Our inspection rooms and toolmakers measure heights and scribe lines on surface plates, and the gauges they share are worn out. We need a digital height gauge: a base that stands on the plate, an upright, and a scriber that moves up and down with a readout.

1. Measure from the plate surface to at least 500 mm.
2. Read in 0.01 mm steps, with no more than 0.06 mm error over the range. Zero can be set at any height.
3. The sole is flat to 0.005 mm (JIS B 7517).
4. Take our existing scribers and indicator holders, whose shanks are 12 mm high and 10 mm wide. Changing them needs no tools.
5. With 20 N pressed down on the scriber's point, the gauge doesn't tip and the fixed height doesn't slip, at any height.
6. Let go, the scriber stays where it is. One hand moves it with no more than 15 N.
7. A fine adjustment of at least 4 mm closes the last gap.
8. Height 900 mm at most, for our cabinets. The base covers no more than 220 x 140 mm of plate.
9. Mass 8 kg at most, carried by one person.
10. One small, common battery lasts 2,000 hours of reading and is changed without tools.
11. A data socket takes our lead: 7 x 4.5 mm, with four flat contacts at 1.5 mm pitch.
12. Coarse centimetre and inch marks let the user check the display at a glance.
13. It works at 10 to 35 °C among fine dust and oily hands. There is no coolant spray.
14. We need 2,000 a year, as a mid-priced instrument that a workshop buys to keep.

The maker is a precision machine shop with its own foundry and moulding work. Moulds may have one sliding side core at most, and there is no labour for hand scraping.

## Design

**What tips it and what bends it**

Two loads shape this gauge: the 20 N on the scriber's point, and the small side play that a long scriber turns into height error. I put the point 141 mm from the middle of the upright, so that it reaches over the work. The base's front edge is 16.5 mm from that middle, so 20 N tips with 20 x 0.1245 = 2.5 N·m. The base has to answer with weight behind the edge.

For the upright I compare two round columns with one flat bar. Two 16 mm columns of 768 mm weigh 2.4 kg, which would take the gauge to its 8 kg limit. They also need matched bores, a bridge on top and a separate carrier for the scale. A single 33 x 10 mm bar weighs 1.9 kg and is guide and scale carrier in one, so I take the bar.

Its width is set by droop. At the top of the travel the slider is about 630 mm above the base. The 20 N makes 2,820 N·mm, so the bar's slope there is 2,820 x 630 / (200,000 x 29,900) = 0.0003, which lowers the point by 0.04 mm. A 25 x 8 mm bar would let it drop 0.12 mm, well over the permitted error. The bar is 420 stainless, hardened and ground, since everything slides on it.

**A base with its weight at the back**

The base is a grey iron casting, 193.5 x 136 mm at the sole and 58 mm high, narrowing to a 66 mm grip. It weighs about 4.9 kg, with its centre some 95 mm behind the front edge: 4.9 x 9.81 x 0.095 = 4.6 N·m, against the 2.5 N·m. I core it out underneath. Left solid it would gain about 1.5 kg and take the gauge past 8 kg. The hollow also leaves a rim as the sole, so there is less to grind. The top is drawn with 1° of draft to each side; the casting still wants draft and grinding stock on the other flat faces.

The bar could be pinched in a split by a cross bolt, but that has to bend a cast-iron cheek. Instead an M6 bolt passes through 4 mm of the front cheek and screws into the bar, drawing it against a flank ground in one setting with the sole. The bar's edge meets the ground end of the slot, and 0.2 mm of epoxy fills the space behind. Nobody scrapes anything, but the joint can't be taken apart afterwards.

**Taking the play out of the slider**

The slider is a 96 mm long channel round the bar. With 0.1 mm of plain side play it could cock by 0.1/96, which is 0.15 mm at the point, so a plain fit fails. I leave 1.5 mm on the right and put in a phosphor bronze strip 0.5 mm thick with two sprung humps. Two M3 set screws press them to within 0.05 mm of the bar. I estimate 13 N from each hump, 26 N together. The slider then can't cock until the point carries about 26 x 48 / 125 = 10 N, far more than a measuring touch. For scribing the user locks it.

Arm and slider are one piece of 420, laser-cut from plate, milled, hardened and ground. A bolted arm would add a joint that can creep. The arm hangs 94 mm below the slider's middle, so the scriber reaches the plate while the head stays above the base.

Each lock is an M5 thumb screw that presses a bronze strip, so the bar isn't marked. A finger torque of 0.3 N·m gives 0.3 / (0.2 x 0.005) = 300 N, and two faces at a friction of 0.15 hold 90 N.

**The last few millimetres**

A pinion on a rack would give a fine feed everywhere, but it needs half a metre of rack. I use a second, short carriage above the slider. The user locks it and turns a 15 mm brass nut caught between its two ears. The nut draws an M5 x 0.5 stud fixed in the slider. One millimetre of turn at the rim moves the slider 0.5/47 = 0.011 mm, which matches the display. The travel is 2 mm up and 3 mm down.

**Reading the bar on microamps**

An optical scale drawing 1 mA would empty a 130 mAh coin cell in 130 hours. A rack and rotary encoder would add tooth errors and backlash. A capacitive scale needs only about 60 µW, 20 µA at 3 V, and it reads the slider directly, so the feed's backlash doesn't matter. An etched glass-epoxy strip with a 5.08 mm period lies in a groove in the bar, under a sealing film and a marked cover film, flush with the face. The circuit board bears on a seat machined in the slider, 0.2 mm in front of the scale. The guide's play changes that by 0.05 mm either way.

The board, display and keys sit in an ABS housing. The battery cover and the data socket both open to the right, so one side core forms both. At 2,000 a year moulds pay for the housing, covers and cap, and simple compression moulds for the silicone keys. The films are die-cut. I buy the display glass, its rubber connector strip, the CR1632 cell and the standard screws.

**The scriber's seat**

The shank lies under the arm, held up by a loose steel loop with a thumb screw on top. The loop reaches 15.5 mm below the seat. The scriber's point hangs 25 mm below it, so the loop clears the plate by 9.5 mm at zero. The tip is carbide, brazed to a 420 shank. The steel stands 0.2 mm higher than the carbide's underside, so only the carbide touches.

**Putting it together**

The films are laminated and glued with the scale into the bar. The bar goes into its epoxy from the nose, is checked for square and bolted. The slider with its strip comes down from the top and its set screws are adjusted, then the carriage, nut and stud follow. The head is built on its own and screwed on from behind through slider and board. Label, thumb screws, cap, cell, covers, clamp and scriber finish it.

**Against the brief**

1. Range: met, 568 mm from the plate to the cap, against 500 mm.
2. 0.01 mm steps and 0.06 mm error: to be tested with gauge blocks. The head has a zero key; that it sets zero at any height must be tested with them.
3. Sole flatness: to be tested after grinding.
4. Shanks: met. The loop is 10.2 mm wide inside and takes the 12 mm height, and its thumb screw needs no tool.
5. 20 N on the point: met for tipping, 2.5 against at least 4.6 N·m, with the shank as drawn. One lock holds about 90 N by calculation, against 27 N of load and moving weight; to be tested.
6. Sliding force: missed on the way up. I estimate 2 x 0.15 x 33 = 10 N from both strips plus 2 N from the felt wipers, 12 N of drag. Lifting also carries the moving weight of 6.7 N, so it takes about 19 N, and more when dry; lowering takes about 5 N. Before release a constant-force spring at the top of the bar must carry those 6.7 N, which leaves about 12 N each way. The drum's seat on the bar and the strip's fastening to the carriage still have to be worked out, so the model has no spring yet. It costs some height and mass, and the dry drag has to be measured. Staying put: to be tested. Well oiled, the drag could fall to 8 N, and without the spring a heavy indicator might then sink unless it is locked.
7. Fine adjustment: met, 5 mm against 4 mm.
8. Size: met, 782 mm high where 900 mm is allowed, with a 193.5 x 136 mm base within 220 x 140 mm. The spring has 118 mm of height left to it.
9. Mass: met as drawn, 7.5 kg of the 8 kg. The spring and the casting's tolerance must fit in the other 0.5 kg, so the spring's mass has to be worked out and the first gauges weighed.
10. Battery: 130 mAh / 0.02 mA = 6,500 hours by estimate; to be tested. The cover slides off by hand.
11. Data socket: met in size, 7 x 4.5 mm. The four contacts at 1.5 mm pitch aren't in the model yet and must be laid out on the board; contact with the lead is to be tested.
12. Coarse marks: drawn from 0 to 50 cm and 0 to 20 inches, but still without numerals. The cover film needs those before a glance is enough.
13. Environment: felt wipes dust off the scale, but nothing seals the head against fine dust or liquid. Dust, oily hands and temperature are to be tested.
14. Moulds and labour: met, with one side core at most and no scraping. The price is not costed, which has to be done before release.

One weakness lies in scribing high up. With a 120 mm sole and 6.65 kg, a sideways drag of 65 x 60 / 500 = 8 N at 500 mm would tip the gauge. So the sole is 136 mm wide, which leaves 4 mm of the allowed 140 for casting tolerance and paint. The hollow under the grip stops 28 mm up, which leaves enough iron for 7.5 kg in all. Tipping then takes 74 x 68 / 500 = 10 N, so the user must still hold the base down and scribe lightly. Before release the drag of a scribed line must be measured and stay well below that.

Left bare, the scriber's point could cut whoever carries the gauge or reaches into the cabinet. It has no guard and should come off for storage. Before release it needs a push-on cap for whenever it isn't in use. A cap with a 2 mm floor meets the plate before the point does, so it must come off for measuring, and a place on the gauge to keep it meanwhile still has to be worked out. The model doesn't have the cap yet.

design.py (build123d, millimetres) builds the pieces and their assembly, and ends with product, the parts list, where each made piece names the folder of its shop programs. Its other words: bodies: what moves as one, the first standing still; joins: how the copies of a body hold; joints: a tree, each at 0 in the pose drawn; after: joints that move first; holds_by: the pair that keeps a setting, or hand, or load; stops: copies that meet at the end of a range; couples: gears, screws, belts and cables; order: each copy with the way it comes from, and how far; show: about six seconds of the product at work; comes_out: pulls right out; limbs: a latch, tab or flap that bends as part of its piece; yearly: how many are made in a year; spec: the ratings, loads, sizes and flows of such a product.

FILE: design.py
"""Single-beam digital height gauge, rated 0 to 500 mm."""
from math import radians, tan

from build123d import *


# Base. A row of its plan: height, front of the nose, neck (x, y), shoulder (x, y), centre of the round heel
BASE_H, BASE_EDGE = 58, 2
BASE_ROWS = [
    (18, 29, (8, 49), (31, 68), 109),
    (20, 25.5, (9, 37), (35, 57.5), 116),
    (24, 21.5, (11, 25.5), (40, 46), 124),
    (31, 17.5, (13, 18), (45, 36.5), 131),
    (40, 15.5, (14, 15.5), (48, 33), 134),
    (48, 16.5, (14, 16.5), (48, 35), 134),
    (53, 19, (14, 19), (48, 39), 134),
]
NOSE_BACK = BASE_ROWS[0][1]  # the rear cheek stands upright
NOTCH_W, RELIEF_H = 30, 8
SOLE_W, HOLLOW_X, HOLLOW_L, HOLLOW_W, HOLLOW_H = 14, 98, 112, 44, 28  # cored underside; the iron above it steadies the gauge
BOLT_Z, BOLT_SEAT, BOLT_L = 40, 9, 16  # ISO 4762 M6; it screws into the beam and draws it onto the front cheek

# Beam, scale and cap
BEAM_W, BEAM_T, BEAM_Z, BEAM_L, BEAM_EDGE = 33, 10, 10, 768, 0.5
EDGE, BEAM_TOP = BEAM_W / 2, BEAM_Z + BEAM_L
BOND_LINE = 0.2  # epoxy between the beam and the rear cheek
GROOVE_W, SCALE_W, FILM_T, FOIL_T = 17, 16.8, 0.1, 0.05
GROOVE_Z, GROOVE_R = 48, 6  # the groove ends above the bolt's seat
GLUE_BED = 0.1  # the scale is pressed into it until it lies flush
STRIP_T, PERIOD, SEND_X, RECEIVE_X = 0.8, 5.08, (-3.5, 2.5), (3.6, 7.6)  # capacitive scale and its two tracks
SCALE_L, GROOVE_DEPTH = BEAM_TOP - BASE_H, GLUE_BED + STRIP_T + FILM_T + FOIL_T
RANGE = 500
TICK_L, TICK_H, TICK_X, TICK_SLANT = 3.5, 2, 0.5, 35
CAP_L, CAP_W, CAP_TOP, CAP_SKIRT = 36, 18, 3.5, 4.5
CAP_SCREWS = [(-9, 0), (9, 0)]

# Scriber and clamp; z = 0 is the arm's seat
READING, DROP, SHANK_H, SHANK_W = 316.89, 25, 12, 10  # 12 x 10 scriber shank
POINT_X, TIP_L, BEVEL, TAIL_X, LEG_X = -141, 15, 30, -33, -119.5
HEEL = 0.2  # only the carbide touches the plate
CORNER = 2.5  # inside corners keep the cutter's radius
ARM_X, ARM_W, JAW_X, JAW_H, ARM_DROP = -50, 16, -89.5, 15, 94
CLAMP_X, CLAMP_L, CLAMP_W, CLAMP_FLOOR, CLAMP_ROOF = -62.5, 23, 16, 3.5, 6.5
LOOP_W, LOOP_H = 10.2, 28

# Slider and fine carriage share one channel section; z = 0 is the middle of each
GUIDE_W, GUIDE_T, CARRIAGE_MOUTH = 50, 14, 30
PLAY, GIB_ROOM, SLIDER_MOUTH = 0.05, 1.5, 28
SLIDER_L, LUG_L, LUG_X, LOCK_Z = 96, 12, -31.5, 7
AIR_GAP = 0.2  # from board to scale cover
GIB_T, CARRIAGE_GIB_T, GIB_W, GIB_HOOK = 0.5, 0.3, 9.5, 4
HUMP_Z, HUMP_SPAN, HUMP_H = 26, 29, 0.05  # the gib screws press the humps almost flat, so the slider can't cock
HUMP_TOP = 12  # a flat top keeps the hump's flanks off the beam, so it springs over its whole span
CARRIAGE_L, EAR_X, EAR_R, NUT_SLOT, NUT_SLOT_X = 33, -33.5, 6, 17, -19
STUD_X, STUD_D, FEED_PITCH, NUT_D, NUT_L = -27, 5, 0.5, 15, 16.9
NUT_BORE, NUT_THREAD_L = 5.5, 10
STUD_END_D, STUD_END_L, STUD_HEAD_D, STUD_HEAD_H, STUD_SLOT, STUD_SINK = 4, 7, 7, 2, 1, 6.5
STUD_TAP, STUD_DRILL = STUD_END_L + 1.2, STUD_END_L + 3
FINE_UP, FINE_DOWN = 2, 3
STOP_X, STOP_H = (-11, 0), 3.3  # tabs of the slider's back meet carriage and base before the housing does
KNOB_D, KNOB_H, KNOB_EDGE, THUMB_D, THUMB_L, LOCK_L = 17, 7, 0.8, 5, 11, 15

# Reading head, seen from the front: x right, y up, z = 0 at the back of the board
CASE_W, CASE_H, CASE_R, CASE_EDGE, FRONT, RIM, WALL, DRAFT = 56, 102, 4.5, 2.5, 11, -11, 2, 1
INSIDE = FRONT - WALL
VIEW_W, VIEW_H, VIEW_Y, BEZEL = 37, 15, 17.5, 0.8
ZERO_KEY, ZERO_AT = (10.5, 5.5), (0, 34)
KEY, KEY_X, KEY_Y, KEY_PITCH, KEY_PROUD = (8.5, 3.5), 15, 3, 14.5, 1
KEYS_AT = [(side * KEY_X, KEY_Y - row * KEY_PITCH) for side, rows in ((-1, 3), (1, 2)) for row in range(rows)]
KEY_STROKE, KEY_RIM, RIB, BOSS_D = 0.6, 1, 1.2, 4.8
BOARD_W, BOARD_H, BOARD_T = 50, 80, 1.6
BED_W, BED_L = BOARD_W + 1, BOARD_H + 1
LCD_W, LCD_H, LCD_T, LCD_Y, LEDGE, PANE_T = 41, 19.6, 2.8, 18, 2, 1
LCD_Z = INSIDE - PANE_T - LCD_T
ZEBRA_L, ZEBRA_W, ZEBRA_H, PAD_W, PAD_H = 43, 1.6, 5.6, 4, 5  # free heights: the strip is squeezed 11%, the foam 28%
ZEBRA_Y, PAD_Y = LCD_Y + (LCD_H - LEDGE) / 2, LCD_Y - (LCD_H - PAD_W) / 2
SCREW_X, SCREW_Y, SCREW_SINK, HEAD_ROOM = 21.5, (-37, 30.5), 4, 2.2
CASE_SCREWS = [(side * SCREW_X, y) for side in (-1, 1) for y in SCREW_Y]  # they clamp the board between housing and slider
BOARD_SCREWS = [(-SCREW_X, 36.5), (-SCREW_X, KEY_Y - 1.5 * KEY_PITCH), (SCREW_X, KEY_Y - KEY_PITCH / 2)]
CELL_D, CELL_H, CELL_X, CELL_Y = 16, 3.2, 15.2, -28
LID_X, LID_W, LID_T, DOVETAIL = 5.5, 19.5, 1.5, 60
LATCH_L, LATCH_W, LATCH_T, EYE_X, EYE_L, EYE_W, BARB_H = 12.5, 8, 1.3, -5.5, 2.5, 4, 0.7
TIP_LEAD, ROOF_LEAD = 0.4, 0.9  # lead-ins of the latch and of the roof that it slides under
MINUS_T, PLUS_T, CONTACT_W, MINUS_TURN, PLUS_TURN = 0.3, 0.2, 3.5, 90, 135
LID_Z = FRONT - LID_T
CELL_Z = LID_Z - LATCH_T - CELL_H
WELL_D, WELL_Z, WELL_FLOOR = CELL_D + 0.4, CELL_Z - 0.2, 1.5
PORT_Y, PORT_W, PORT_H = 36.5, 7, 4.5
PORT_Z = BOARD_T + PORT_H / 2
SOCKET_X, SOCKET_L = 21, 7
WIPER, WIPER_SQUEEZE, LABEL = (26, 7, 1.5), 0.3, (49, 94)  # the felt has its free height

SEAT_Z = READING + DROP
SLIDER_Z = SEAT_Z + ARM_DROP
TICK_0 = DROP + ARM_DROP - CASE_H / 2 - BASE_H  # the ticks are read at the housing's lower edge
STOP_Z = SLIDER_L / 2 + STOP_H
CARRIAGE_Z = SLIDER_Z + STOP_Z + FINE_UP + CARRIAGE_L / 2
STUD_L = STOP_H + FINE_UP + CARRIAGE_L - STUD_SINK + FINE_DOWN
LIFT = BEAM_TOP - CAP_SKIRT - CARRIAGE_Z - CARRIAGE_L / 2
STANDING, HANGING = (Align.CENTER, Align.CENTER, Align.MIN), (Align.CENTER, Align.CENTER, Align.MAX)


def bevel_at(x):
    return -DROP + (x - POINT_X) * tan(radians(BEVEL))


def by_cell(turn, radius=0):
    return Pos(CELL_X, CELL_Y) * Rot(0, 0, turn) * Pos(radius, 0)


# Outlines, anticlockwise: (x, y, corner radius)
SLIDER_OUTLINE = [
    (GUIDE_W / 2, -SLIDER_L / 2, 0), (GUIDE_W / 2, SLIDER_L / 2, 0), (STOP_X[1], SLIDER_L / 2, CORNER),
    (STOP_X[1], STOP_Z, 0), (STOP_X[0], STOP_Z, 0), (STOP_X[0], SLIDER_L / 2, CORNER), (LUG_X, SLIDER_L / 2, 0),
    (LUG_X, SLIDER_L / 2 - LUG_L, 0), (-GUIDE_W / 2, SLIDER_L / 2 - LUG_L, CORNER),
    (-GUIDE_W / 2, ARM_W - SLIDER_L / 2, CORNER), (ARM_X, ARM_W - SLIDER_L / 2, 0),
    (ARM_X, JAW_H - ARM_DROP, CORNER), (JAW_X, JAW_H - ARM_DROP, 0), (JAW_X, -ARM_DROP, 0),
    (ARM_X + ARM_W, -ARM_DROP, 0), (ARM_X + ARM_W, -SLIDER_L / 2, CORNER), (STOP_X[0], -SLIDER_L / 2, CORNER),
    (STOP_X[0], -STOP_Z, 0), (STOP_X[1], -STOP_Z, 0), (STOP_X[1], -SLIDER_L / 2, CORNER)]
SCRIBER_OUTLINE = [
    (TAIL_X, 0, 0), (LEG_X, 0, 0), (LEG_X, bevel_at(LEG_X), CORNER), (POINT_X + TIP_L, bevel_at(POINT_X + TIP_L), 0),
    (POINT_X + TIP_L, HEEL - DROP, 0), (LEG_X + SHANK_H, HEEL - DROP, 0), (LEG_X + SHANK_H, -SHANK_H, CORNER),
    (TAIL_X, -SHANK_H, 0)]
TIP_OUTLINE = [(POINT_X, -DROP, 0), (POINT_X + TIP_L, -DROP, 0), (POINT_X + TIP_L, bevel_at(POINT_X + TIP_L), 0)]
BOARD_OUTLINE = [(i * BOARD_W / 2, j * BOARD_H / 2, 2) for i, j in ((-1, -1), (1, -1), (1, 1), (-1, 1))]

# Centre lines of the spring strips as fitted; a gib's upper half is mirrored
SLIDER_HOOK, CARRIAGE_HOOK = ((length + GIB_T) / 2 + 0.3 for length in (SLIDER_L, CARRIAGE_L))
SLIDER_GIB, CARRIAGE_GIB = ([(x, -y) for x, y in half[::-1]] + half for half in (
    [(0, HUMP_Z - HUMP_SPAN / 2), (HUMP_H, HUMP_Z - HUMP_TOP / 2), (HUMP_H, HUMP_Z + HUMP_TOP / 2), (0, HUMP_Z + HUMP_SPAN / 2),
     (0, SLIDER_HOOK), (GIB_HOOK, SLIDER_HOOK)],
    [(0, 3), (GIB_ROOM - CARRIAGE_GIB_T, 12), (0.1, CARRIAGE_HOOK), (GIB_HOOK, CARRIAGE_HOOK)]))
LEAF_RISE = CELL_Z - BOARD_T - MINUS_T
MINUS_CONTACT = [(12.5, 0), (9, 0), (-1, LEAF_RISE), (-2.2, LEAF_RISE)]
PLUS_CONTACT = [(17.5, 0), (12.5, 0), (9.3, 1), (CELL_D / 2, 4.8), (9.4, 7.6)]
MINUS_FOOT, PLUS_FOOT = by_cell(MINUS_TURN, MINUS_CONTACT[0][0] - 1.5), by_cell(PLUS_TURN, PLUS_CONTACT[0][0] - 1.5)


def outline(corners):
    with BuildSketch() as sketch:
        Polygon(*[(x, y) for x, y, _ in corners], align=None)
        for x, y, radius in corners:
            if radius:
                fillet(sketch.vertices().sort_by_distance((x, y, 0))[0], radius)
    return sketch.sketch


def plate(width, height, thickness, radius=0.5):
    with BuildPart() as part:
        with BuildSketch():
            RectangleRounded(width, height, radius)
        extrude(amount=thickness)
    return part.part


def strip(points, thickness, width):
    """Spring strip bent along a centre line, with inside radii of two thicknesses."""
    with BuildPart() as part:
        with BuildLine() as path:
            FilletPolyline(*points, radius=2.5 * thickness)
        with BuildSketch(Plane(points[0], x_dir=(0, 0, 1), z_dir=Vector(points[1]) - Vector(points[0]))):
            Rectangle(width, thickness)
        sweep(path=path.wire())
    return part.part


def base_plan(nose, neck, shoulder, heel):
    with BuildSketch() as plan:
        with BuildLine():
            front = Bezier(*[(x, -y) for x, y in ((-EDGE, nose), neck, neck, shoulder)])
            Line(front @ 1, (heel, -shoulder[1]))
            CenterArc((heel, 0), shoulder[1], -90, 180)
            Polyline((heel, shoulder[1]), shoulder, (-EDGE, NOSE_BACK), (-EDGE, -nose))
        make_face()
    return plan.sketch


def drafted(plane, ridge, reach=250):
    """All that lies under a roof which falls by the draft to both sides of the plane's y axis."""
    eaves = ridge - reach * tan(radians(DRAFT))
    with BuildPart() as room:
        with BuildSketch(plane):
            Polygon((-reach, -reach), (reach, -reach), (reach, eaves), (0, ridge), (-reach, eaves), align=None)
        extrude(amount=reach, both=True)
    return room.part


def base_body():
    """Foot, grip hollow and top."""
    with BuildPart() as body:
        for z, *row in BASE_ROWS:
            with BuildSketch(Plane.XY.offset(z)):
                add(base_plan(*row))
        loft()
        foot, top = body.faces().filter_by(Plane.XY).sort_by(Axis.Z)
        extrude(foot, BASE_ROWS[0][0])
        extrude(top, BASE_H + 1 - BASE_ROWS[-1][0])
        add(drafted(Plane.YZ, BASE_H + 0.1), mode=Mode.INTERSECT)  # draft on the top
        rim = [edge for edge in body.edges() if edge.center().Z > BASE_H - 1 and edge.center().X > 1 - EDGE and abs(edge.center().Y) > 1]
        fillet(rim, BASE_EDGE)
    return body.part


def base_hollow():
    """The room under the base, which leaves a rim as the sole"""
    _, _, _, (shoulder, half), heel = BASE_ROWS[0]
    half -= SOLE_W
    with BuildPart() as hollow:
        with BuildSketch():
            with BuildLine():
                side = [(heel, half), (shoulder + 5, half), (0, 22)]
                FilletPolyline(*side, (-5, 0), *[(x, -y) for x, y in side[::-1]], radius=6)
                CenterArc((heel, 0), half, -90, 180)
            make_face()
        extrude(amount=RELIEF_H, both=True)
        fillet(hollow.edges().group_by(Axis.Z)[-1], 3)
        with BuildSketch(), Locations((HOLLOW_X, 0)):
            SlotOverall(HOLLOW_L, HOLLOW_W)
        extrude(amount=HOLLOW_H)
        fillet(hollow.edges().group_by(Axis.Z)[-1], 6)
    return hollow.part


def make_base():
    with BuildPart() as base:
        add(base_body())
        add(base_hollow(), mode=Mode.SUBTRACT)
        with BuildSketch(), Locations((-EDGE, 0)):
            RectangleRounded(2 * BEAM_W, NOTCH_W, 11)  # its inner end
        extrude(amount=BEAM_Z, mode=Mode.SUBTRACT)
        with Locations((0, BOND_LINE / 2)):
            Box(BEAM_W, BEAM_T + BOND_LINE, 3 * BASE_H, mode=Mode.SUBTRACT)
        with Locations(Plane.XZ.offset(BOLT_SEAT) * Pos(0, BOLT_Z)):
            Cylinder(11 / 2, 20, align=STANDING, mode=Mode.SUBTRACT)
            Hole(6.6 / 2, BOLT_L + 1)
    return base.part


def make_beam():
    with BuildPart() as beam:
        with BuildSketch() as section:
            Rectangle(BEAM_W, BEAM_T)
            chamfer(section.vertices(), BEAM_EDGE)
        extrude(amount=BEAM_L)
        with BuildSketch(Plane.XZ.offset(BEAM_T / 2)), Locations((0, GROOVE_Z - BEAM_Z)):
            RectangleRounded(GROOVE_W, BEAM_L, GROOVE_R, align=(Align.CENTER, Align.MIN))
        extrude(amount=-GROOVE_DEPTH, mode=Mode.SUBTRACT)
        with Locations(Plane.XZ * Pos(0, BOLT_Z - BEAM_Z)):
            Hole(6 / 2)
        with Locations(Plane.XY.offset(BEAM_L)), Locations(*CAP_SCREWS):
            Hole(3 / 2, 8)
            Hole(2.5 / 2, 10)
    return beam.part


def make_scale_strip():
    return plate(SCALE_W, SCALE_L, STRIP_T)


def ticks():
    """The corners of each tick: centimetres on the left, inches on the right, read at their inner ends."""
    zero, fall = TICK_0 - SCALE_L / 2, tan(radians(TICK_SLANT))
    corners = [(0, -TICK_H / 2), (TICK_L, -TICK_H / 2), (TICK_L, TICK_H / 2), (0, TICK_H / 2)]
    return [[(side * (TICK_X + x), zero + n * pitch + side * (y - x * fall)) for x, y in corners]
            for side, pitch in ((-1, 10), (1, 25.4)) for n in range(round(RANGE / pitch) + 1)]


def make_scale_seal():
    """An unbroken film over the electrodes"""
    with BuildPart() as seal:
        Box(SCALE_W, SCALE_L, FILM_T, align=STANDING)
    return seal.part


def make_scale_cover():
    with BuildPart() as cover:
        with BuildSketch():
            Rectangle(SCALE_W, SCALE_L)
            for corners in ticks():
                Polygon(*corners, align=None, mode=Mode.SUBTRACT)
        extrude(amount=FOIL_T)
    return cover.part


def make_cap():
    with BuildPart() as cap:
        for height in (CAP_TOP, -CAP_SKIRT):
            with BuildSketch():
                RectangleRounded(CAP_L, CAP_W, 3)
            extrude(amount=height, taper=3)
        for end in (0, -1):
            fillet(cap.edges().group_by(Axis.Z)[end], 2)
        with BuildSketch(Plane.XY.offset(-CAP_SKIRT)):
            Rectangle(2 * CAP_L, BEAM_T + 0.4)
        extrude(amount=CAP_SKIRT, taper=DRAFT, mode=Mode.SUBTRACT)
        with Locations(Plane.XY.offset(CAP_TOP)), Locations(*CAP_SCREWS):
            CounterSinkHole(3.4 / 2, 6.72 / 2, counter_sink_angle=90)  # ISO 10642 M3
    return cap.part


def channel(mouth):
    """The way for beam and gib, open to the front between two lips."""
    with BuildSketch() as way:
        with Locations((GIB_ROOM / 2, 0)):
            Rectangle(BEAM_W + GIB_ROOM, BEAM_T + 2 * PLAY)
        Rectangle(mouth, GUIDE_T, align=(Align.CENTER, Align.MAX))
    return way.sketch


def make_slider():
    with BuildPart() as slider:
        with BuildSketch(Plane.XZ):
            add(outline(SLIDER_OUTLINE))
        extrude(amount=GUIDE_T / 2, both=True)
        # the arm is as thick as the scriber
        with BuildSketch(Plane.YZ.offset(-GUIDE_W / 2)), GridLocations(SHANK_W + GUIDE_T, 0, 2, 1):
            Rectangle(GUIDE_T, ARM_DROP, align=(Align.CENTER, Align.MAX))
        extrude(amount=JAW_X, mode=Mode.SUBTRACT)
        extrude(channel(SLIDER_MOUTH), STOP_Z, both=True, mode=Mode.SUBTRACT)
        # the board's seat sets the sensor gap
        seat = Plane.XZ.offset(BEAM_T / 2 + AIR_GAP)
        with BuildSketch(seat):
            RectangleRounded(BED_W, BED_L, CORNER)
            Rectangle(GUIDE_W, BED_L, align=(Align.MIN, Align.CENTER))
            Rectangle(2 * GUIDE_W, SLIDER_L - 2 * LUG_L)
        extrude(amount=GUIDE_T, mode=Mode.SUBTRACT)
        with Locations(seat), Locations(*BOARD_SCREWS):
            Hole(5 / 2, HEAD_ROOM)
        with BuildSketch(Plane.XZ), Locations((GIB_ROOM / 2, 0)):
            RectangleRounded(BEAM_W + GIB_ROOM, BED_L + 2 * CORNER, CORNER)
        extrude(amount=GUIDE_T, mode=Mode.SUBTRACT)
        with Locations(*[Plane((x, GUIDE_T / 2, z), z_dir=(0, 1, 0)) for x, z in CASE_SCREWS]):
            CounterBoreHole(2.4 / 2, 4.5 / 2, SCREW_SINK)
        for z, thread in ((-HUMP_Z, 3), (LOCK_Z, THUMB_D), (HUMP_Z, 3)):
            with Locations(Plane.YZ.offset(GUIDE_W / 2) * Pos(0, z)):
                Hole(thread / 2, GUIDE_W / 2)
        with Locations((STUD_X, 0, SLIDER_L / 2)):
            Hole(STUD_END_D / 2, STUD_TAP)
            Hole(3.3 / 2, STUD_DRILL)
    return slider.part


def make_slider_gib():
    return strip(SLIDER_GIB, GIB_T, GIB_W)


def make_carriage():
    with BuildPart() as carriage:
        with BuildSketch() as section:
            with Locations((EAR_X, 0)):
                Rectangle(GUIDE_W / 2 - EAR_X, GUIDE_T, align=(Align.MIN, Align.CENTER))
            fillet(section.vertices().group_by(Axis.X)[0], EAR_R)
            add(channel(CARRIAGE_MOUTH), mode=Mode.SUBTRACT)
        extrude(amount=CARRIAGE_L / 2, both=True)
        with BuildSketch(Plane.YZ.offset(NUT_SLOT_X)):
            Rectangle(GUIDE_T, NUT_SLOT)
        extrude(amount=EAR_X, mode=Mode.SUBTRACT)
        with Locations((STUD_X, 0, CARRIAGE_L / 2)):
            CounterBoreHole(5.3 / 2, 7.5 / 2, STUD_SINK)
        with Locations(Plane.YZ.offset(GUIDE_W / 2)):
            Hole(THUMB_D / 2, GUIDE_W / 2)
    return carriage.part


def make_carriage_gib():
    return strip(CARRIAGE_GIB, CARRIAGE_GIB_T, GIB_W)


def make_feed_stud():
    """M5 x 0.5, with an M4 end that is screwed home in the slider's lug."""
    with BuildPart() as stud:
        Cylinder(STUD_END_D / 2, STUD_END_L, align=HANGING)
        chamfer(stud.edges().sort_by(Axis.Z)[0], 0.5)
        Cylinder(STUD_D / 2, STUD_L, align=STANDING)
        with Locations((0, 0, STUD_L)):
            Cylinder(STUD_HEAD_D / 2, STUD_HEAD_H, align=STANDING)
        with Locations((0, 0, STUD_L + STUD_HEAD_H)):
            Box(STUD_HEAD_D, STUD_SLOT, STUD_SLOT, align=HANGING, mode=Mode.SUBTRACT)
    return stud.part


def make_feed_nut():
    with BuildPart() as nut:
        Cylinder(NUT_D / 2, NUT_L)  # the knurl is drawn plain
        chamfer(nut.edges().filter_by(GeomType.CIRCLE), KNOB_EDGE)
        with Locations((0, 0, NUT_L / 2)):
            CounterBoreHole(STUD_D / 2, NUT_BORE / 2, NUT_L - NUT_THREAD_L)
    return nut.part


def knurled_screw(length):
    """M5, standing on its tip."""
    with BuildPart() as screw:
        with Locations((0, 0, length)):
            Cylinder(KNOB_D / 2, KNOB_H, align=STANDING)  # the knurl is drawn plain
        chamfer(screw.edges().filter_by(GeomType.CIRCLE), KNOB_EDGE)
        Cylinder(THUMB_D / 2, length, align=STANDING)
        chamfer(screw.edges().sort_by(Axis.Z)[0], 0.5)
    return screw.part


def make_thumb_screw():
    return knurled_screw(THUMB_L)


def make_lock_screw():
    return knurled_screw(LOCK_L)


def make_clamp():
    with BuildPart() as clamp:
        with Locations((0, 0, -SHANK_H - CLAMP_FLOOR)):
            Box(CLAMP_L, CLAMP_W, CLAMP_FLOOR + LOOP_H + CLAMP_ROOF, align=STANDING)
        with Locations((0, 0, -SHANK_H)):
            Box(CLAMP_L, LOOP_W, LOOP_H, align=STANDING, mode=Mode.SUBTRACT)
        Cylinder(THUMB_D / 2, LOOP_H, align=STANDING, mode=Mode.SUBTRACT)
    return clamp.part


def make_scriber():
    with BuildPart() as scriber:
        with BuildSketch(Plane.XZ):
            add(outline(SCRIBER_OUTLINE))
        extrude(amount=SHANK_W / 2, both=True)
    return scriber.part


def make_scriber_tip():
    with BuildPart() as tip:
        with BuildSketch(Plane.XZ):
            add(outline(TIP_OUTLINE))
        extrude(amount=SHANK_W / 2, both=True)
    return tip.part


def case_body(inset=0):
    with BuildPart() as body:
        with BuildSketch(Plane.XY.offset(RIM)):
            RectangleRounded(CASE_W - 2 * inset, CASE_H - 2 * inset, CASE_R - inset)
        extrude(amount=FRONT - RIM - inset, taper=DRAFT)
        fillet(body.edges().group_by(Axis.Z)[-1], max(CASE_EDGE - inset, 1))
    return body.part


def side_at(y, z):
    """A plane on the housing's drafted right side."""
    slope = tan(radians(DRAFT))
    return Plane((CASE_W / 2 - (z - RIM) * slope, y, z), x_dir=(0, 1, 0), z_dir=(1, 0, slope))


def side_openings(reach=20):
    """The battery cover's dovetail and the data port, both open to the right."""
    with BuildPart() as openings:
        with BuildSketch(Plane.YZ.offset(LID_X - 0.1)), Locations((CELL_Y, LID_Z)):
            Trapezoid(LID_W + 0.2, 2 * LID_T, DOVETAIL, align=(Align.CENTER, Align.MIN))
        extrude(amount=CASE_W / 2 - LID_X + reach, taper=-0.5)
        with BuildSketch(Plane.YZ.offset(CASE_W / 2 - WALL - 1)):
            with Locations((PORT_Y, PORT_Z)):
                RectangleRounded(PORT_W, PORT_H, 1)
            with Locations((CELL_Y, LID_Z)):
                Rectangle(LATCH_W + 1, 2 * LATCH_T + 1.2)
        extrude(amount=WALL + 1 + reach, taper=-0.5)
    return openings.part


def front_openings():
    """The cell's well and the bevel round the display, both open to the front."""
    with BuildPart() as openings:
        with BuildSketch(Plane.XY.offset(WELL_Z)), Locations((CELL_X, CELL_Y)):
            Circle(WELL_D / 2)
        extrude(amount=FRONT - WELL_Z, taper=-0.5)
        with BuildSketch(Plane.XY.offset(FRONT - BEZEL)), Locations((0, VIEW_Y)):
            RectangleRounded(VIEW_W, VIEW_H, 0.8)
        extrude(amount=BEZEL, taper=-45)
    return openings.part


def make_housing():
    ceiling = Plane.XY.offset(INSIDE)
    with BuildPart() as housing:
        add(case_body())
        add(case_body(WALL), mode=Mode.SUBTRACT)
        over_lips = (GUIDE_T - BEAM_T) / 2 - AIR_GAP + 0.5
        notches = [
            ((0, 0), (GUIDE_W - 6, 2 * CASE_H), 0.3),  # beam
            ((-CASE_W / 2, SLIDER_L / 2), (16, 2 * LUG_L + 2.4), over_lips),  # lug
            ((-CASE_W / 2, -SLIDER_L / 2), (16, 2 * ARM_W + 2.4), 0.3),  # arm
            ((CASE_W / 2, LOCK_Z), (8, THUMB_D + 1.5), -2),  # lock screw
            *[((CASE_W / 2, y), (8, 2.5), -4) for y in (-HUMP_Z, HUMP_Z)]]  # key for the gib screws
        for at, size, top in notches:
            with BuildSketch(Plane.XY.offset(RIM)), Locations(at):
                Rectangle(*size)
            extrude(amount=top - RIM, taper=DRAFT, mode=Mode.SUBTRACT)
        # ribs hold the keys' rims on the board
        rib_runs = [(0, ZERO_KEY, LCD_Y, ZERO_AT[1] + 6), (-KEY_X, KEY, KEYS_AT[2][1] - 5, LCD_Y - LCD_H / 2),
                    (KEY_X, KEY, KEYS_AT[4][1] - 5.5, LCD_Y - LCD_H / 2)]
        with BuildSketch(ceiling):
            for x, (width, _), low, high in rib_runs:
                with Locations((x, (low + high) / 2)), GridLocations(width + 4.5, 0, 2, 1):
                    Rectangle(RIB, high - low)
        extrude(amount=BOARD_T + 0.9 * KEY_RIM - INSIDE, taper=0.5)
        # frame round the display
        with BuildSketch(ceiling), Locations((0, LCD_Y)):
            Rectangle(ZEBRA_L + 0.2 + 2 * RIB, LCD_H + 0.3 + 2 * RIB)
        extrude(amount=BOARD_T - INSIDE, taper=0.5)
        with BuildSketch(ceiling), Locations((0, LCD_Y)):
            Rectangle(LCD_W + 0.3, LCD_H + 0.3)
        extrude(amount=-INSIDE, taper=-0.5, mode=Mode.SUBTRACT)
        for y, width in ((ZEBRA_Y, ZEBRA_W), (PAD_Y, PAD_W)):
            with BuildSketch(), Locations((0, y)):
                Rectangle(ZEBRA_L + 0.2, width + 0.2)  # slots take the ends of strip and pad
            extrude(amount=INSIDE - PANE_T, taper=0.5, mode=Mode.SUBTRACT)
        # data socket: three walls guide and stop the plug, and two rails hold it down on the board's pads
        with BuildSketch(ceiling), Locations((SOCKET_X + SOCKET_L / 2, PORT_Y)):
            Rectangle(SOCKET_L + RIB, PORT_W + 2 * RIB, align=(Align.MAX, Align.CENTER))
            Rectangle(SOCKET_L, PORT_W, align=(Align.MAX, Align.CENTER), mode=Mode.SUBTRACT)
        extrude(amount=over_lips - INSIDE, taper=0.5)
        with BuildSketch(ceiling), Locations((SOCKET_X - RIB / 4, PORT_Y)), GridLocations(0, 0.4 * PORT_W, 1, 2):
            Rectangle(SOCKET_L + RIB / 2, RIB)
        extrude(amount=BOARD_T + PORT_H - INSIDE, taper=0.5)
        # floor under the battery cover, and the cell's well with a gap for the plus contact
        with BuildSketch(ceiling.offset(1)), Locations((LID_X - WALL, CELL_Y)):
            Rectangle(CASE_W / 2 - LID_X + 0.3, LID_W + 5, align=(Align.MIN, Align.CENTER))
        extrude(amount=-2.2, taper=DRAFT)
        with BuildSketch(ceiling), Locations((CELL_X, CELL_Y)):
            Circle(WELL_D / 2 + RIB)
        extrude(amount=WELL_Z - WELL_FLOOR - INSIDE, taper=0.5)
        with BuildSketch() as gap, Locations(by_cell(PLUS_TURN, CELL_D / 2)):
            Rectangle(5, CONTACT_W + 2.6)
        extrude(amount=LID_Z + 0.2, taper=DRAFT, mode=Mode.SUBTRACT)
        # way for the cover's latch, its lead-in, and a barb with 30 degrees to go in and 50 to come out
        with BuildSketch(), Locations((LID_X - LATCH_L - 0.6, CELL_Y)):
            Rectangle(CASE_W / 2 - WALL - LID_X + LATCH_L, LATCH_W + 1, align=(Align.MIN, Align.CENTER))
        extrude(amount=LID_Z + 0.2, taper=DRAFT, mode=Mode.SUBTRACT)
        with BuildSketch(Plane.XZ.offset(-CELL_Y)), Locations((LID_X - 0.1, LID_Z + 0.2)):
            Polygon((-3 * ROOF_LEAD, 0), (0, 0), (0, ROOF_LEAD), align=None)
        extrude(amount=LATCH_W / 2 + 0.3, both=True, mode=Mode.SUBTRACT)
        with BuildSketch(Plane.XZ.offset(-CELL_Y)), Locations((EYE_X, LID_Z)):
            Polygon((-0.1, 0.2), (0.65, -BARB_H), (2.2, 0.2), align=None)
        extrude(amount=EYE_W / 2 - 0.4, both=True)
        # the well's floor keeps the cell level; the minus leaf rises through it
        with BuildSketch(Plane.XY.offset(WELL_Z)):
            with Locations((CELL_X, CELL_Y)):
                Circle(CELL_D / 2)
            add(gap.sketch, mode=Mode.SUBTRACT)
        extrude(amount=-WELL_FLOOR)
        with BuildSketch(), Locations(by_cell(MINUS_TURN, 2)):
            Rectangle(10, CONTACT_W + 1.5)
        extrude(amount=WELL_Z, taper=DRAFT, mode=Mode.SUBTRACT)
        # a rib stands on each contact's foot and relieves its solder
        for foot, thickness in ((MINUS_FOOT, MINUS_T), (PLUS_FOOT, PLUS_T)):
            with BuildSketch(ceiling), Locations(foot):
                Rectangle(RIB, CONTACT_W)
            extrude(amount=BOARD_T + thickness - INSIDE, taper=0.5)
        # bosses for 2.2 tapping screws; the housing bears on the board alone
        with BuildSketch(ceiling), Locations(*CASE_SCREWS, *BOARD_SCREWS):
            Circle(BOSS_D / 2)
        extrude(amount=BOARD_T - INSIDE, taper=0.5)
        for x, y in CASE_SCREWS + BOARD_SCREWS:
            under_cover = x > LID_X and abs(y - CELL_Y) < LID_W / 2
            with BuildSketch(Plane.XY.offset(BOARD_T)), Locations((x, y)):
                Circle(1.8 / 2)
            extrude(amount=(LID_Z - 1 if under_cover else INSIDE + 0.4) - BOARD_T, taper=0.5, mode=Mode.SUBTRACT)
        add(side_openings(), mode=Mode.SUBTRACT)
        with BuildSketch(Plane.XY.offset(FRONT)):
            with Locations((0, VIEW_Y)):
                RectangleRounded(VIEW_W, VIEW_H, 0.8)
            for (width, height), places in ((ZERO_KEY, [ZERO_AT]), (KEY, KEYS_AT)):
                with Locations(*places):
                    RectangleRounded(width + 0.3, height + 0.3, 1.1)
        extrude(amount=-WALL, taper=-DRAFT, mode=Mode.SUBTRACT)
        add(front_openings(), mode=Mode.SUBTRACT)
    return housing.part


def make_battery_cover():
    """z = 0 is its inner face."""
    with BuildPart() as cover:
        with BuildSketch(Plane.YZ.offset(LID_X)):
            Trapezoid(LID_W, LID_T, DOVETAIL, align=(Align.CENTER, Align.MIN))
        extrude(amount=CASE_W / 2 + LID_T - LID_X, taper=-0.5)
        Box(2 * CASE_W, CASE_H, LID_T, align=STANDING, mode=Mode.INTERSECT)
        with BuildSketch(), Locations(((CASE_W + LID_T) / 2, 0)):
            Rectangle(LID_T, LID_W - 4)  # thumb grip
        extrude(amount=-4, taper=DRAFT)
        fillet(cover.edges().group_by(Axis.Z)[-1].sort_by(Axis.X)[-1], 1.2)
        # a springy latch, whose eye takes the housing's barb, runs on as two rails that hold the cell down
        with BuildSketch():
            for x, length, width, mode in ((LID_X - LATCH_L, LATCH_L + CELL_D, LATCH_W, Mode.ADD), (EYE_X, EYE_L, EYE_W, Mode.SUBTRACT),
                                           (LID_X + WALL, CELL_D, LATCH_W - 2 * RIB, Mode.SUBTRACT)):
                with Locations((x, 0)):
                    Rectangle(length, width, align=(Align.MIN, Align.CENTER), mode=mode)
        extrude(amount=-LATCH_T)
        for end, lead in ((0, BARB_H), (-1, TIP_LEAD)):
            chamfer(cover.edges().group_by(Axis.X)[0].sort_by(Axis.Z)[end], lead)
    return cover.part


def make_port_cover():
    with BuildPart() as cover:
        with BuildSketch():
            RectangleRounded(PORT_W + 3, PORT_H + 3, 2)
        extrude(amount=LID_T, taper=DRAFT)
        fillet(cover.edges().group_by(Axis.Z)[-1], 0.8)
        with BuildSketch():
            RectangleRounded(PORT_W + 0.25, PORT_H + 0.25, 1.1)  # tight in the port
        extrude(amount=-WALL - 0.1)
        with BuildSketch(Plane.XY.offset(-WALL - 0.1)):
            RectangleRounded(PORT_W + 1, PORT_H - 0.4, 1)  # a barb at each end hooks behind the wall
        extrude(amount=-0.9, taper=30)
        with BuildSketch():
            RectangleRounded(PORT_W - 2.4, PORT_H - 2.4, 0.5)
        extrude(amount=-WALL - 1, taper=-DRAFT, mode=Mode.SUBTRACT)
    return cover.part


def key_hollow(width, height):
    """The room under a key's skirt, round its contact, and its air channel"""
    with BuildPart() as hollow:
        for z, grow in ((0, 1), (KEY_RIM, 1), (2.5, -0.4)):
            with BuildSketch(Plane.XY.offset(z)):
                RectangleRounded(width + 2 * grow, height + 2 * grow, 1 + grow)
        loft(ruled=True)
        with BuildSketch(Plane.XY.offset(KEY_STROKE)):
            RectangleRounded(width - 3, height - 1.8, 0.5)
        extrude(amount=2, mode=Mode.SUBTRACT)
        Box(1, height + 5, 0.3, align=STANDING)
    return hollow.part


def rubber_key(width, height):
    with BuildPart() as key:
        add(plate(width + 5.6, height + 3.6, KEY_RIM, 1.5))
        for z, grow in ((KEY_RIM, 1.6), (3, 0), (FRONT + KEY_PROUD - BOARD_T, -0.1)):
            with BuildSketch(Plane.XY.offset(z)):
                RectangleRounded(width + 2 * grow, height + 2 * grow, 1 + grow)
        loft(ruled=True)
        fillet(key.edges().group_by(Axis.Z)[-1], 0.5)
        add(key_hollow(width, height), mode=Mode.SUBTRACT)
    return key.part


def make_key():
    return rubber_key(*KEY)


def make_zero_key():
    return rubber_key(*ZERO_KEY)


def make_board():
    with BuildPart() as board:
        with BuildSketch():
            add(outline(BOARD_OUTLINE))
            with Locations(*CASE_SCREWS, *BOARD_SCREWS):
                Circle(2.4 / 2, mode=Mode.SUBTRACT)
        extrude(amount=BOARD_T)
    return board.part


def make_minus_contact():
    return strip(MINUS_CONTACT, MINUS_T, CONTACT_W)


def make_plus_contact():
    return strip(PLUS_CONTACT, PLUS_T, CONTACT_W)


def make_window():
    return plate(LCD_W, LCD_H, PANE_T)


def make_display_pad():
    return plate(ZEBRA_L, PAD_W, PAD_H)


def make_wiper():
    return plate(*WIPER)


def make_label():
    return plate(*LABEL, FILM_T)


def make_display():
    """The contacts lie under the front pane's ledge."""
    with BuildPart() as display:
        add(plate(LCD_W, LCD_H, LCD_T))
        with Locations((0, (LCD_H - LEDGE) / 2)):
            Box(LCD_W, LEDGE, LCD_T / 2, align=STANDING, mode=Mode.SUBTRACT)
    return display.part


def make_connector_strip():
    return plate(ZEBRA_L, ZEBRA_W, ZEBRA_H)


def make_cell():
    """The minus cap faces the board."""
    with BuildPart() as cell:
        Cylinder(CELL_D / 2 - 1.5, CELL_H, align=STANDING)
        with Locations((0, 0, CELL_H)):
            Cylinder(CELL_D / 2, CELL_H - 0.4, align=HANGING)
    return cell.part


def make_beam_bolt():
    with BuildPart() as bolt:
        Cylinder(3, BOLT_L, align=HANGING)
        Cylinder(5, 6, align=STANDING)
        with BuildSketch(Plane.XY.offset(6)):
            RegularPolygon(5 / 2, 6, major_radius=False)
        extrude(amount=-3.3, mode=Mode.SUBTRACT)
    return bolt.part


def make_cap_screw():
    with BuildPart() as screw:
        Cylinder(1.5, 10, align=HANGING)
        Cone(1.5, 3.36, 1.86, align=HANGING)
        with BuildSketch():
            RegularPolygon(1, 6, major_radius=False)
        extrude(amount=-1.3, mode=Mode.SUBTRACT)
    return screw.part


def make_gib_screw():
    with BuildPart() as screw:
        Cylinder(1.5, 6, align=HANGING)
        chamfer(screw.edges().sort_by(Axis.Z)[0], 0.35)
        with BuildSketch():
            RegularPolygon(0.75, 6, major_radius=False)
        extrude(amount=-2, mode=Mode.SUBTRACT)
    return screw.part


def tapping_screw(length):
    with BuildPart() as screw:
        Cylinder(2.1, 1.8, align=STANDING)
        fillet(screw.edges().sort_by(Axis.Z)[-1], 0.7)
        Cylinder(1.1, length - 1.8, align=HANGING)
        with Locations((0, 0, -length)):
            Cone(0.2, 1.1, 1.8, align=STANDING)
        with BuildSketch(Plane.XY.offset(1.8)):
            Rectangle(2.2, 0.5)
            Rectangle(0.5, 2.2)
        extrude(amount=-1, mode=Mode.SUBTRACT)
    return screw.part


def make_housing_screw():
    return tapping_screw(16)


def make_board_screw():
    return tapping_screw(6.5)

if __name__ == "__main__":
    to_front, to_back, to_right = Rot(90, 0, 0), Rot(-90, 0, 0), Rot(0, 90, 0)
    scale_face = Pos(0, FILM_T + FOIL_T - BEAM_T / 2, BASE_H + SCALE_L / 2) * to_front
    head = Pos(0, -BEAM_T / 2 - AIR_GAP, SLIDER_Z) * to_front
    end_wall = Pos(0, CASE_H / 2 - WALL, RIM) * Rot(90 + DRAFT, 0, 0) * Pos(0, WIPER[1] / 2 - RIM - AIR_GAP - WIPER_SQUEEZE)
    thumb_screw, key, wiper = make_thumb_screw(), make_key(), make_wiper()
    assembly = Compound(children=[
        Location() * make_base(),  # Base-1
        Pos(0, 0, BEAM_Z) * make_beam(),  # Beam-1
        Pos(0, -BOLT_SEAT, BOLT_Z) * to_front * make_beam_bolt(),  # Beam bolt-1
        scale_face * Pos(0, 0, -STRIP_T) * make_scale_strip(),  # Scale strip-1
        scale_face * make_scale_seal(),  # Scale seal-1
        scale_face * Pos(0, 0, FILM_T) * make_scale_cover(),  # Scale cover-1
        Pos(0, 0, BEAM_TOP) * make_cap(),  # Cap-1
        *[Pos(x, y, BEAM_TOP + CAP_TOP) * make_cap_screw() for x, y in CAP_SCREWS],  # Cap screw
        Pos(0, 0, SLIDER_Z) * make_slider(),  # Slider-1
        Pos(EDGE + GIB_T / 2, 0, SLIDER_Z) * to_front * make_slider_gib(),  # Slider gib-1
        *[Pos(EDGE + GIB_T + HUMP_H + 6, 0, SLIDER_Z + z) * to_right * make_gib_screw() for z in (-HUMP_Z, HUMP_Z)],  # Gib screw
        Pos(EDGE + GIB_T, 0, SLIDER_Z + LOCK_Z) * to_right * make_lock_screw(),  # Lock screw-1
        Pos(0, 0, CARRIAGE_Z) * make_carriage(),  # Carriage-1
        Pos(EDGE + CARRIAGE_GIB_T / 2, 0, CARRIAGE_Z) * to_front * make_carriage_gib(),  # Carriage gib-1
        Pos(EDGE + CARRIAGE_GIB_T, 0, CARRIAGE_Z) * to_right * thumb_screw,  # Thumb screw-1
        Pos(STUD_X, 0, SLIDER_Z + SLIDER_L / 2) * make_feed_stud(),  # Feed stud-1
        Pos(STUD_X, 0, CARRIAGE_Z) * make_feed_nut(),  # Feed nut-1
        Pos(CLAMP_X, 0, SEAT_Z) * make_clamp(),  # Clamp-1
        Pos(CLAMP_X, 0, SEAT_Z + JAW_H) * thumb_screw,  # Thumb screw-2
        Pos(0, 0, SEAT_Z) * make_scriber(),  # Scriber-1
        Pos(0, 0, SEAT_Z) * make_scriber_tip(),  # Scriber tip-1
        head * make_housing(),  # Housing-1
        head * Pos(0, LCD_Y, INSIDE - PANE_T) * make_window(),  # Window-1
        head * Pos(0, LCD_Y, LCD_Z) * make_display(),  # Display-1
        head * Pos(0, ZEBRA_Y, BOARD_T) * make_connector_strip(),  # Connector strip-1
        head * Pos(0, PAD_Y, BOARD_T) * make_display_pad(),  # Display pad-1
        head * Pos(*ZERO_AT, BOARD_T) * make_zero_key(),  # Zero key-1
        *[head * Pos(x, y, BOARD_T) * key for x, y in KEYS_AT],  # Key
        head * make_board(),  # Board-1
        head * Pos(0, 0, BOARD_T + MINUS_T / 2) * by_cell(MINUS_TURN) * to_front * make_minus_contact(),  # Minus contact-1
        head * Pos(0, 0, BOARD_T + PLUS_T / 2) * by_cell(PLUS_TURN) * to_front * make_plus_contact(),  # Plus contact-1
        *[head * Pos(x, y) * Rot(180, 0, 0) * make_board_screw() for x, y in BOARD_SCREWS],  # Board screw
        *[head * Rot(0, 0, turn) * end_wall * wiper for turn in (0, 180)],  # Wiper
        *[Pos(x, GUIDE_T / 2 - SCREW_SINK, SLIDER_Z + z) * to_back * make_housing_screw() for x, z in CASE_SCREWS],  # Housing screw
        Pos(0, GUIDE_T / 2, SLIDER_Z) * to_back * make_label(),  # Label-1
        head * Pos(CELL_X, CELL_Y, CELL_Z) * make_cell(),  # Cell-1
        head * Pos(0, CELL_Y, LID_Z) * make_battery_cover(),  # Battery cover-1
        head * side_at(PORT_Y, PORT_Z).location * make_port_cover(),  # Port cover-1
    ])


def copies(name, count):
    return [f"{name}-{n + 1}" for n in range(count)]


def made(name, material, finish, **more):
    return {name: {"folder": name.lower().replace(" ", "_"), "material": material, "finish": finish, **more}}


def thread(male, d, pitch, start, end):
    return {"male": male, "d": d, "pitch": pitch, "from": start, "to": end}


def put(names, way, travel):
    return {"put": [names] if isinstance(names, str) else names, "from": way, "travel": travel}


def key_limb(name, width, height, x, y):
    # A key sinks straight on its skirt by its stroke
    return {"name": f"press {name}", "of": name, "axis": [0, 0, -1],
            "box": [[-width / 2 - 0.25, -height / 2 - 0.25, KEY_STROKE - 0.1], [width / 2 + 0.25, height / 2 + 0.25, FRONT + 1]],
            "at": [x + KEY_STROKE / radians(0.5), -FRONT, SLIDER_Z + y], "range": [0, 0.5]}


LEFT, RIGHT, AHEAD, BEHIND, ABOVE = [-1, 0, 0], [1, 0, 0], [0, -1, 0], [0, 1, 0], [0, 0, 1]
MARTENSITIC, FREE_CUTTING, SATIN, GREEN = "stainless steel 420", "stainless steel 303", "stainless steel", "#05866a plastic"

product = {
    "name": "Digital height gauge 500 mm",
    "yearly": 2000,
    "pieces": {
        **made("Base", "cast iron", "#8794a1 paint"),
        **made("Beam", MARTENSITIC, SATIN),
        **made("Scale strip", "FR4", "white plastic"),
        **made("Scale seal", "PET", "white plastic"),
        **made("Scale cover", "PET", "#0b7a55 plastic"),
        **made("Cap", "ABS", "#353335 plastic"),
        **made("Slider", MARTENSITIC, SATIN, threads=[
            thread(False, THUMB_D, 0.8, [GUIDE_W / 2, 0, LOCK_Z], [EDGE + GIB_ROOM, 0, LOCK_Z]),
            thread(False, STUD_END_D, 0.7, [STUD_X, 0, SLIDER_L / 2], [STUD_X, 0, SLIDER_L / 2 - STUD_TAP])]),
        **made("Slider gib", "phosphor bronze", "bronze", flexible=True),
        **made("Carriage", MARTENSITIC, SATIN, threads=[thread(False, THUMB_D, 0.8, [GUIDE_W / 2, 0, 0], [EDGE + GIB_ROOM, 0, 0])]),
        **made("Carriage gib", "phosphor bronze", "bronze", flexible=True),
        **made("Feed stud", FREE_CUTTING, SATIN, threads=[
            thread(True, STUD_D, FEED_PITCH, [0, 0, 0], [0, 0, STUD_L]),
            thread(True, STUD_END_D, 0.7, [0, 0, -STUD_END_L], [0, 0, 0])]),
        **made("Feed nut", "brass C360", "nickel", threads=[
            thread(False, STUD_D, FEED_PITCH, [0, 0, -NUT_L / 2], [0, 0, NUT_THREAD_L - NUT_L / 2])]),
        **made("Thumb screw", FREE_CUTTING, SATIN, threads=[thread(True, THUMB_D, 0.8, [0, 0, 0], [0, 0, THUMB_L])]),
        **made("Lock screw", FREE_CUTTING, SATIN, threads=[thread(True, THUMB_D, 0.8, [0, 0, 0], [0, 0, LOCK_L])]),
        **made("Clamp", FREE_CUTTING, SATIN, threads=[
            thread(False, THUMB_D, 0.8, [0, 0, LOOP_H - SHANK_H], [0, 0, LOOP_H - SHANK_H + CLAMP_ROOF])]),
        **made("Scriber", MARTENSITIC, SATIN),
        **made("Scriber tip", "tungsten carbide", "steel"),
        **made("Housing", "ABS", GREEN),
        **made("Battery cover", "ABS", GREEN),
        **made("Port cover", "TPE", GREEN),
        **made("Window", "acrylic", "clear"),
        **made("Display pad", "foam", "grey foam"),
        # The keys are rubber with a smooth skin, and their print is the carbon contact underneath
        **made("Zero key", "silicone", "#e0452f plastic"),
        **made("Key", "silicone", "#9aa5a5 plastic"),
        **made("Board", "FR4", "green plastic"),
        **made("Minus contact", "phosphor bronze", "nickel", flexible=True),
        **made("Plus contact", "phosphor bronze", "nickel", flexible=True),
        **made("Wiper", "felt", "grey felt"),
        **made("Label", "PET", "#c8c8c8 plastic"),
        "Display": {"bought": "segment LCD glass 41 x 19.6, 3 V, 4 x 14 lines", "material": "glass", "finish": "#a3b8a8 plastic", "grams": 5},
        "Connector strip": {"bought": f"elastomeric LCD connector, sponge-sided, {ZEBRA_L} x {ZEBRA_W} x {ZEBRA_H}",
                            "material": "silicone", "finish": "black rubber", "grams": 0.5},
        "Cell": {"bought": "coin cell CR1632 3 V", "material": "steel", "finish": "nickel", "grams": 2},
        "Beam bolt": {"bought": f"ISO4762 M6x{BOLT_L}", "finish": "blackened steel"},
        "Cap screw": {"bought": "ISO10642 M3x10", "finish": "blackened steel"},
        "Gib screw": {"bought": "ISO4026 M3x6"},
        "Housing screw": {"bought": "TAPPING 2.2x16"},
        "Board screw": {"bought": "TAPPING 2.2x6.5"},
    },
    "bodies": {
        "frame": ["Base-1"],
        "carriage": ["Carriage-1", "Carriage gib-1"],
        "nut": ["Feed nut-1"],
        "carriage screw": ["Thumb screw-1"],
        "slider screw": ["Lock screw-1"],
        "clamp screw": ["Thumb screw-2"],
        "scriber": ["Scriber-1", "Scriber tip-1"],
        # The clamp is a loose loop: once its screw is slack it sinks, and slides along the arm
        "slider": ["Slider-1", "Slider gib-1", *copies("Gib screw", 2), "Feed stud-1", "Clamp-1", "Housing-1", "Window-1",
                   "Display-1", "Connector strip-1", "Display pad-1", "Zero key-1",
                   *copies("Key", 5), "Board-1", "Minus contact-1", "Plus contact-1", *copies("Board screw", 3),
                   *copies("Wiper", 2), *copies("Housing screw", 4), "Label-1", "Cell-1", "Battery cover-1", "Port cover-1"],
    },
    "joins": [
        ["Beam-1", "Base-1", "glue"],  # bedded in epoxy, squared, then bolted while it cures
        ["Scale strip-1", "Beam-1", "glue"],  # a spot of silver-filled glue earths its land on the beam
        ["Scale seal-1", "Scale strip-1", "glue"],
        ["Scale cover-1", "Scale seal-1", "glue"],  # laminated between rolls
        ["Scriber tip-1", "Scriber-1", "solder"],  # silver-brazed by induction, clear of the hard shank, then ground
        ["Minus contact-1", "Board-1", "solder"],
        ["Plus contact-1", "Board-1", "solder"],
        ["Wiper-1", "Housing-1", "glue"],
        ["Wiper-2", "Housing-1", "glue"],
        ["Label-1", "Slider-1", "glue"],
        ["Battery cover-1", "Housing-1", "snap"],
        ["Port cover-1", "Housing-1", "snap"],
        *[[name, "Slider-1", "glue"] for name in ("Feed stud-1", *copies("Gib screw", 2))],  # screwed in with thread-locker
    ],
    "joints": [
        # Both gibs hold the lift. The plate ends it below; past the plate's edge the slider's tab meets the base, 10 further
        {"name": "lift", "type": "slide", "on": "frame", "moves": "carriage", "at": [0, 0, CARRIAGE_Z], "axis": ABOVE,
         "range": [-READING, LIFT], "after": {"carriage lock": 180, "slider lock": 180}, "holds_by": ["Carriage gib-1", "Beam-1"]},
        {"name": "fine", "type": "slide", "on": "carriage", "moves": "slider", "at": [0, 0, SLIDER_Z], "axis": ABOVE,
         "range": [-FINE_DOWN, FINE_UP], "after": {"slider lock": 180}, "holds_by": ["Slider gib-1", "Beam-1"]},
        {"name": "feed", "type": "hinge", "on": "carriage", "moves": "nut", "at": [STUD_X, 0, CARRIAGE_Z], "axis": ABOVE,
         "range": [-360 * FINE_UP / FEED_PITCH, 360 * FINE_DOWN / FEED_PITCH], "after": {"slider lock": 180}},
        {"name": "carriage lock", "type": "screw", "on": "carriage", "moves": "carriage screw", "at": [EDGE, 0, CARRIAGE_Z],
         "axis": RIGHT, "pitch": 0.8, "range": [0, 3780], "comes_out": True},
        {"name": "slider lock", "type": "screw", "on": "slider", "moves": "slider screw", "at": [EDGE, 0, SLIDER_Z + LOCK_Z],
         "axis": RIGHT, "pitch": 0.8, "range": [0, 3780], "comes_out": True},
        {"name": "scriber lock", "type": "screw", "on": "slider", "moves": "clamp screw", "at": [CLAMP_X, 0, SEAT_Z + JAW_H],
         "axis": ABOVE, "pitch": 0.8, "range": [0, 3780], "comes_out": True},
        {"name": "reach", "type": "slide", "on": "slider", "moves": "scriber", "at": [CLAMP_X, 0, SEAT_Z], "axis": LEFT,
         "range": [TAIL_X + EDGE, TAIL_X - CLAMP_X + CLAMP_L / 2], "comes_out": True, "after": {"scriber lock": 180},
         "holds_by": ["Clamp-1", "Scriber-1"]},
    ],
    "limbs": [key_limb("Zero key-1", *ZERO_KEY, *ZERO_AT), *[key_limb(name, *KEY, *at) for name, at in zip(copies("Key", 5), KEYS_AT)]],
    "couples": [{"follows": "fine", "drive": "feed", "ratio": -FEED_PITCH / 360, "between": ["Feed stud-1", "Feed nut-1"]}],
    "stops": [
        {"joint": "lift", "at": LIFT, "between": ["Carriage-1", "Cap-1"]},
        {"joint": "fine", "at": FINE_UP, "between": ["Slider-1", "Carriage-1"]},
        {"joint": "fine", "at": -FINE_DOWN, "between": ["Feed stud-1", "Carriage-1"]},
        {"joint": "carriage lock", "at": 0, "between": ["Thumb screw-1", "Carriage gib-1"]},
        {"joint": "slider lock", "at": 0, "between": ["Lock screw-1", "Slider gib-1"]},
        {"joint": "scriber lock", "at": 0, "between": ["Thumb screw-2", "Slider-1"]},
        {"joint": "reach", "at": TAIL_X + EDGE, "between": ["Scriber-1", "Beam-1"]},
    ],
    "order": [
        {"group": "scriber", "steps": [{"put": ["Scriber-1"]}, put("Scriber tip-1", LEFT, 20)]},
        {"group": "film", "steps": [{"put": ["Scale seal-1"]}, put("Scale cover-1", AHEAD, 20)]},
        {"group": "beam", "steps": [{"put": ["Beam-1"]}, put("Scale strip-1", AHEAD, 20), put("@film", AHEAD, 20)]},
        {"group": "slider", "steps": [
            {"put": ["Slider-1"]}, {"put": ["Slider gib-1"], "path": [[-12, 0, 0], [0, -30, 0]]}, put(copies("Gib screw", 2), RIGHT, 15)]},
        {"group": "carriage", "steps": [{"put": ["Carriage-1"]}, {"put": ["Carriage gib-1"], "path": [[-12, 0, 0], [0, -30, 0]]}]},
        {"group": "board", "steps": [{"put": ["Board-1"]}, put(["Minus contact-1", "Plus contact-1"], AHEAD, 15)]},
        {"group": "head", "steps": [
            {"put": ["Housing-1"]}, put("Window-1", BEHIND, 30), put("Display-1", BEHIND, 30),
            put(["Connector strip-1", "Display pad-1"], BEHIND, 30), put(["Zero key-1", *copies("Key", 5)], BEHIND, 30),
            put("@board", BEHIND, 30), put(copies("Board screw", 3), BEHIND, 30), put(copies("Wiper", 2), BEHIND, 30)]},
        {"put": ["Base-1"]},
        put("@beam", LEFT, 40),  # it slides in standing on a parallel in the notch
        put("Beam bolt-1", AHEAD, 60),
        put("@slider", ABOVE, 450),  # its gib screws are set once it is on the beam
        put("@carriage", ABOVE, 310),
        put("Feed nut-1", LEFT, 25),
        put("Feed stud-1", ABOVE, 60),
        put("@head", AHEAD, 30),
        put(copies("Housing screw", 4), BEHIND, 30),
        put("Label-1", BEHIND, 15),
        put(["Thumb screw-1", "Lock screw-1"], RIGHT, 20),
        put("Cap-1", ABOVE, 15),
        put(copies("Cap screw", 2), ABOVE, 15),
        put("Cell-1", AHEAD, 15),
        put("Battery cover-1", RIGHT, 30),
        put("Port cover-1", RIGHT, 15),
        put("Clamp-1", LEFT, 50),
        put("@scriber", LEFT, 70),
        put("Thumb screw-2", ABOVE, 50),  # greased against galling, like the other thumb screws and the feed
    ],
    "show": [
        {"move": {"carriage lock": 180, "slider lock": 180}, "seconds": 0.5},
        {"move": {"lift": -READING}, "seconds": 1.5},
        {"move": {"press Zero key-1": 0.5}, "seconds": 0.2},
        {"move": {"press Zero key-1": 0}, "seconds": 0.2},
        {"move": {"lift": RANGE - READING}, "seconds": 2},
        {"move": {"lift": 0}, "seconds": 1},
        {"move": {"carriage lock": 0}, "seconds": 0.4},
        {"move": {"feed": 1440}, "seconds": 1.2},
        {"move": {"slider lock": 0}, "seconds": 0.4},
    ],
    "spec": {
        "size": [318, 136, 782], "grams": 7500, "volts": 3, "watts": 0.00006,
        "work": [{"drive": "feed", "by": "finger", "out": "fine", "travel": FINE_UP + FINE_DOWN, "newtons": 5}],
        "loads": [{"on": "Scriber tip-1", "newtons": 20, "way": [0, 0, -1], "at": [POINT_X + TIP_L / 2, 0, READING]}],
        "mates": [["Clamp-1", "scriber shank 12 x 10"]],  # the loop and the arm's underside form this seat together
    },
}
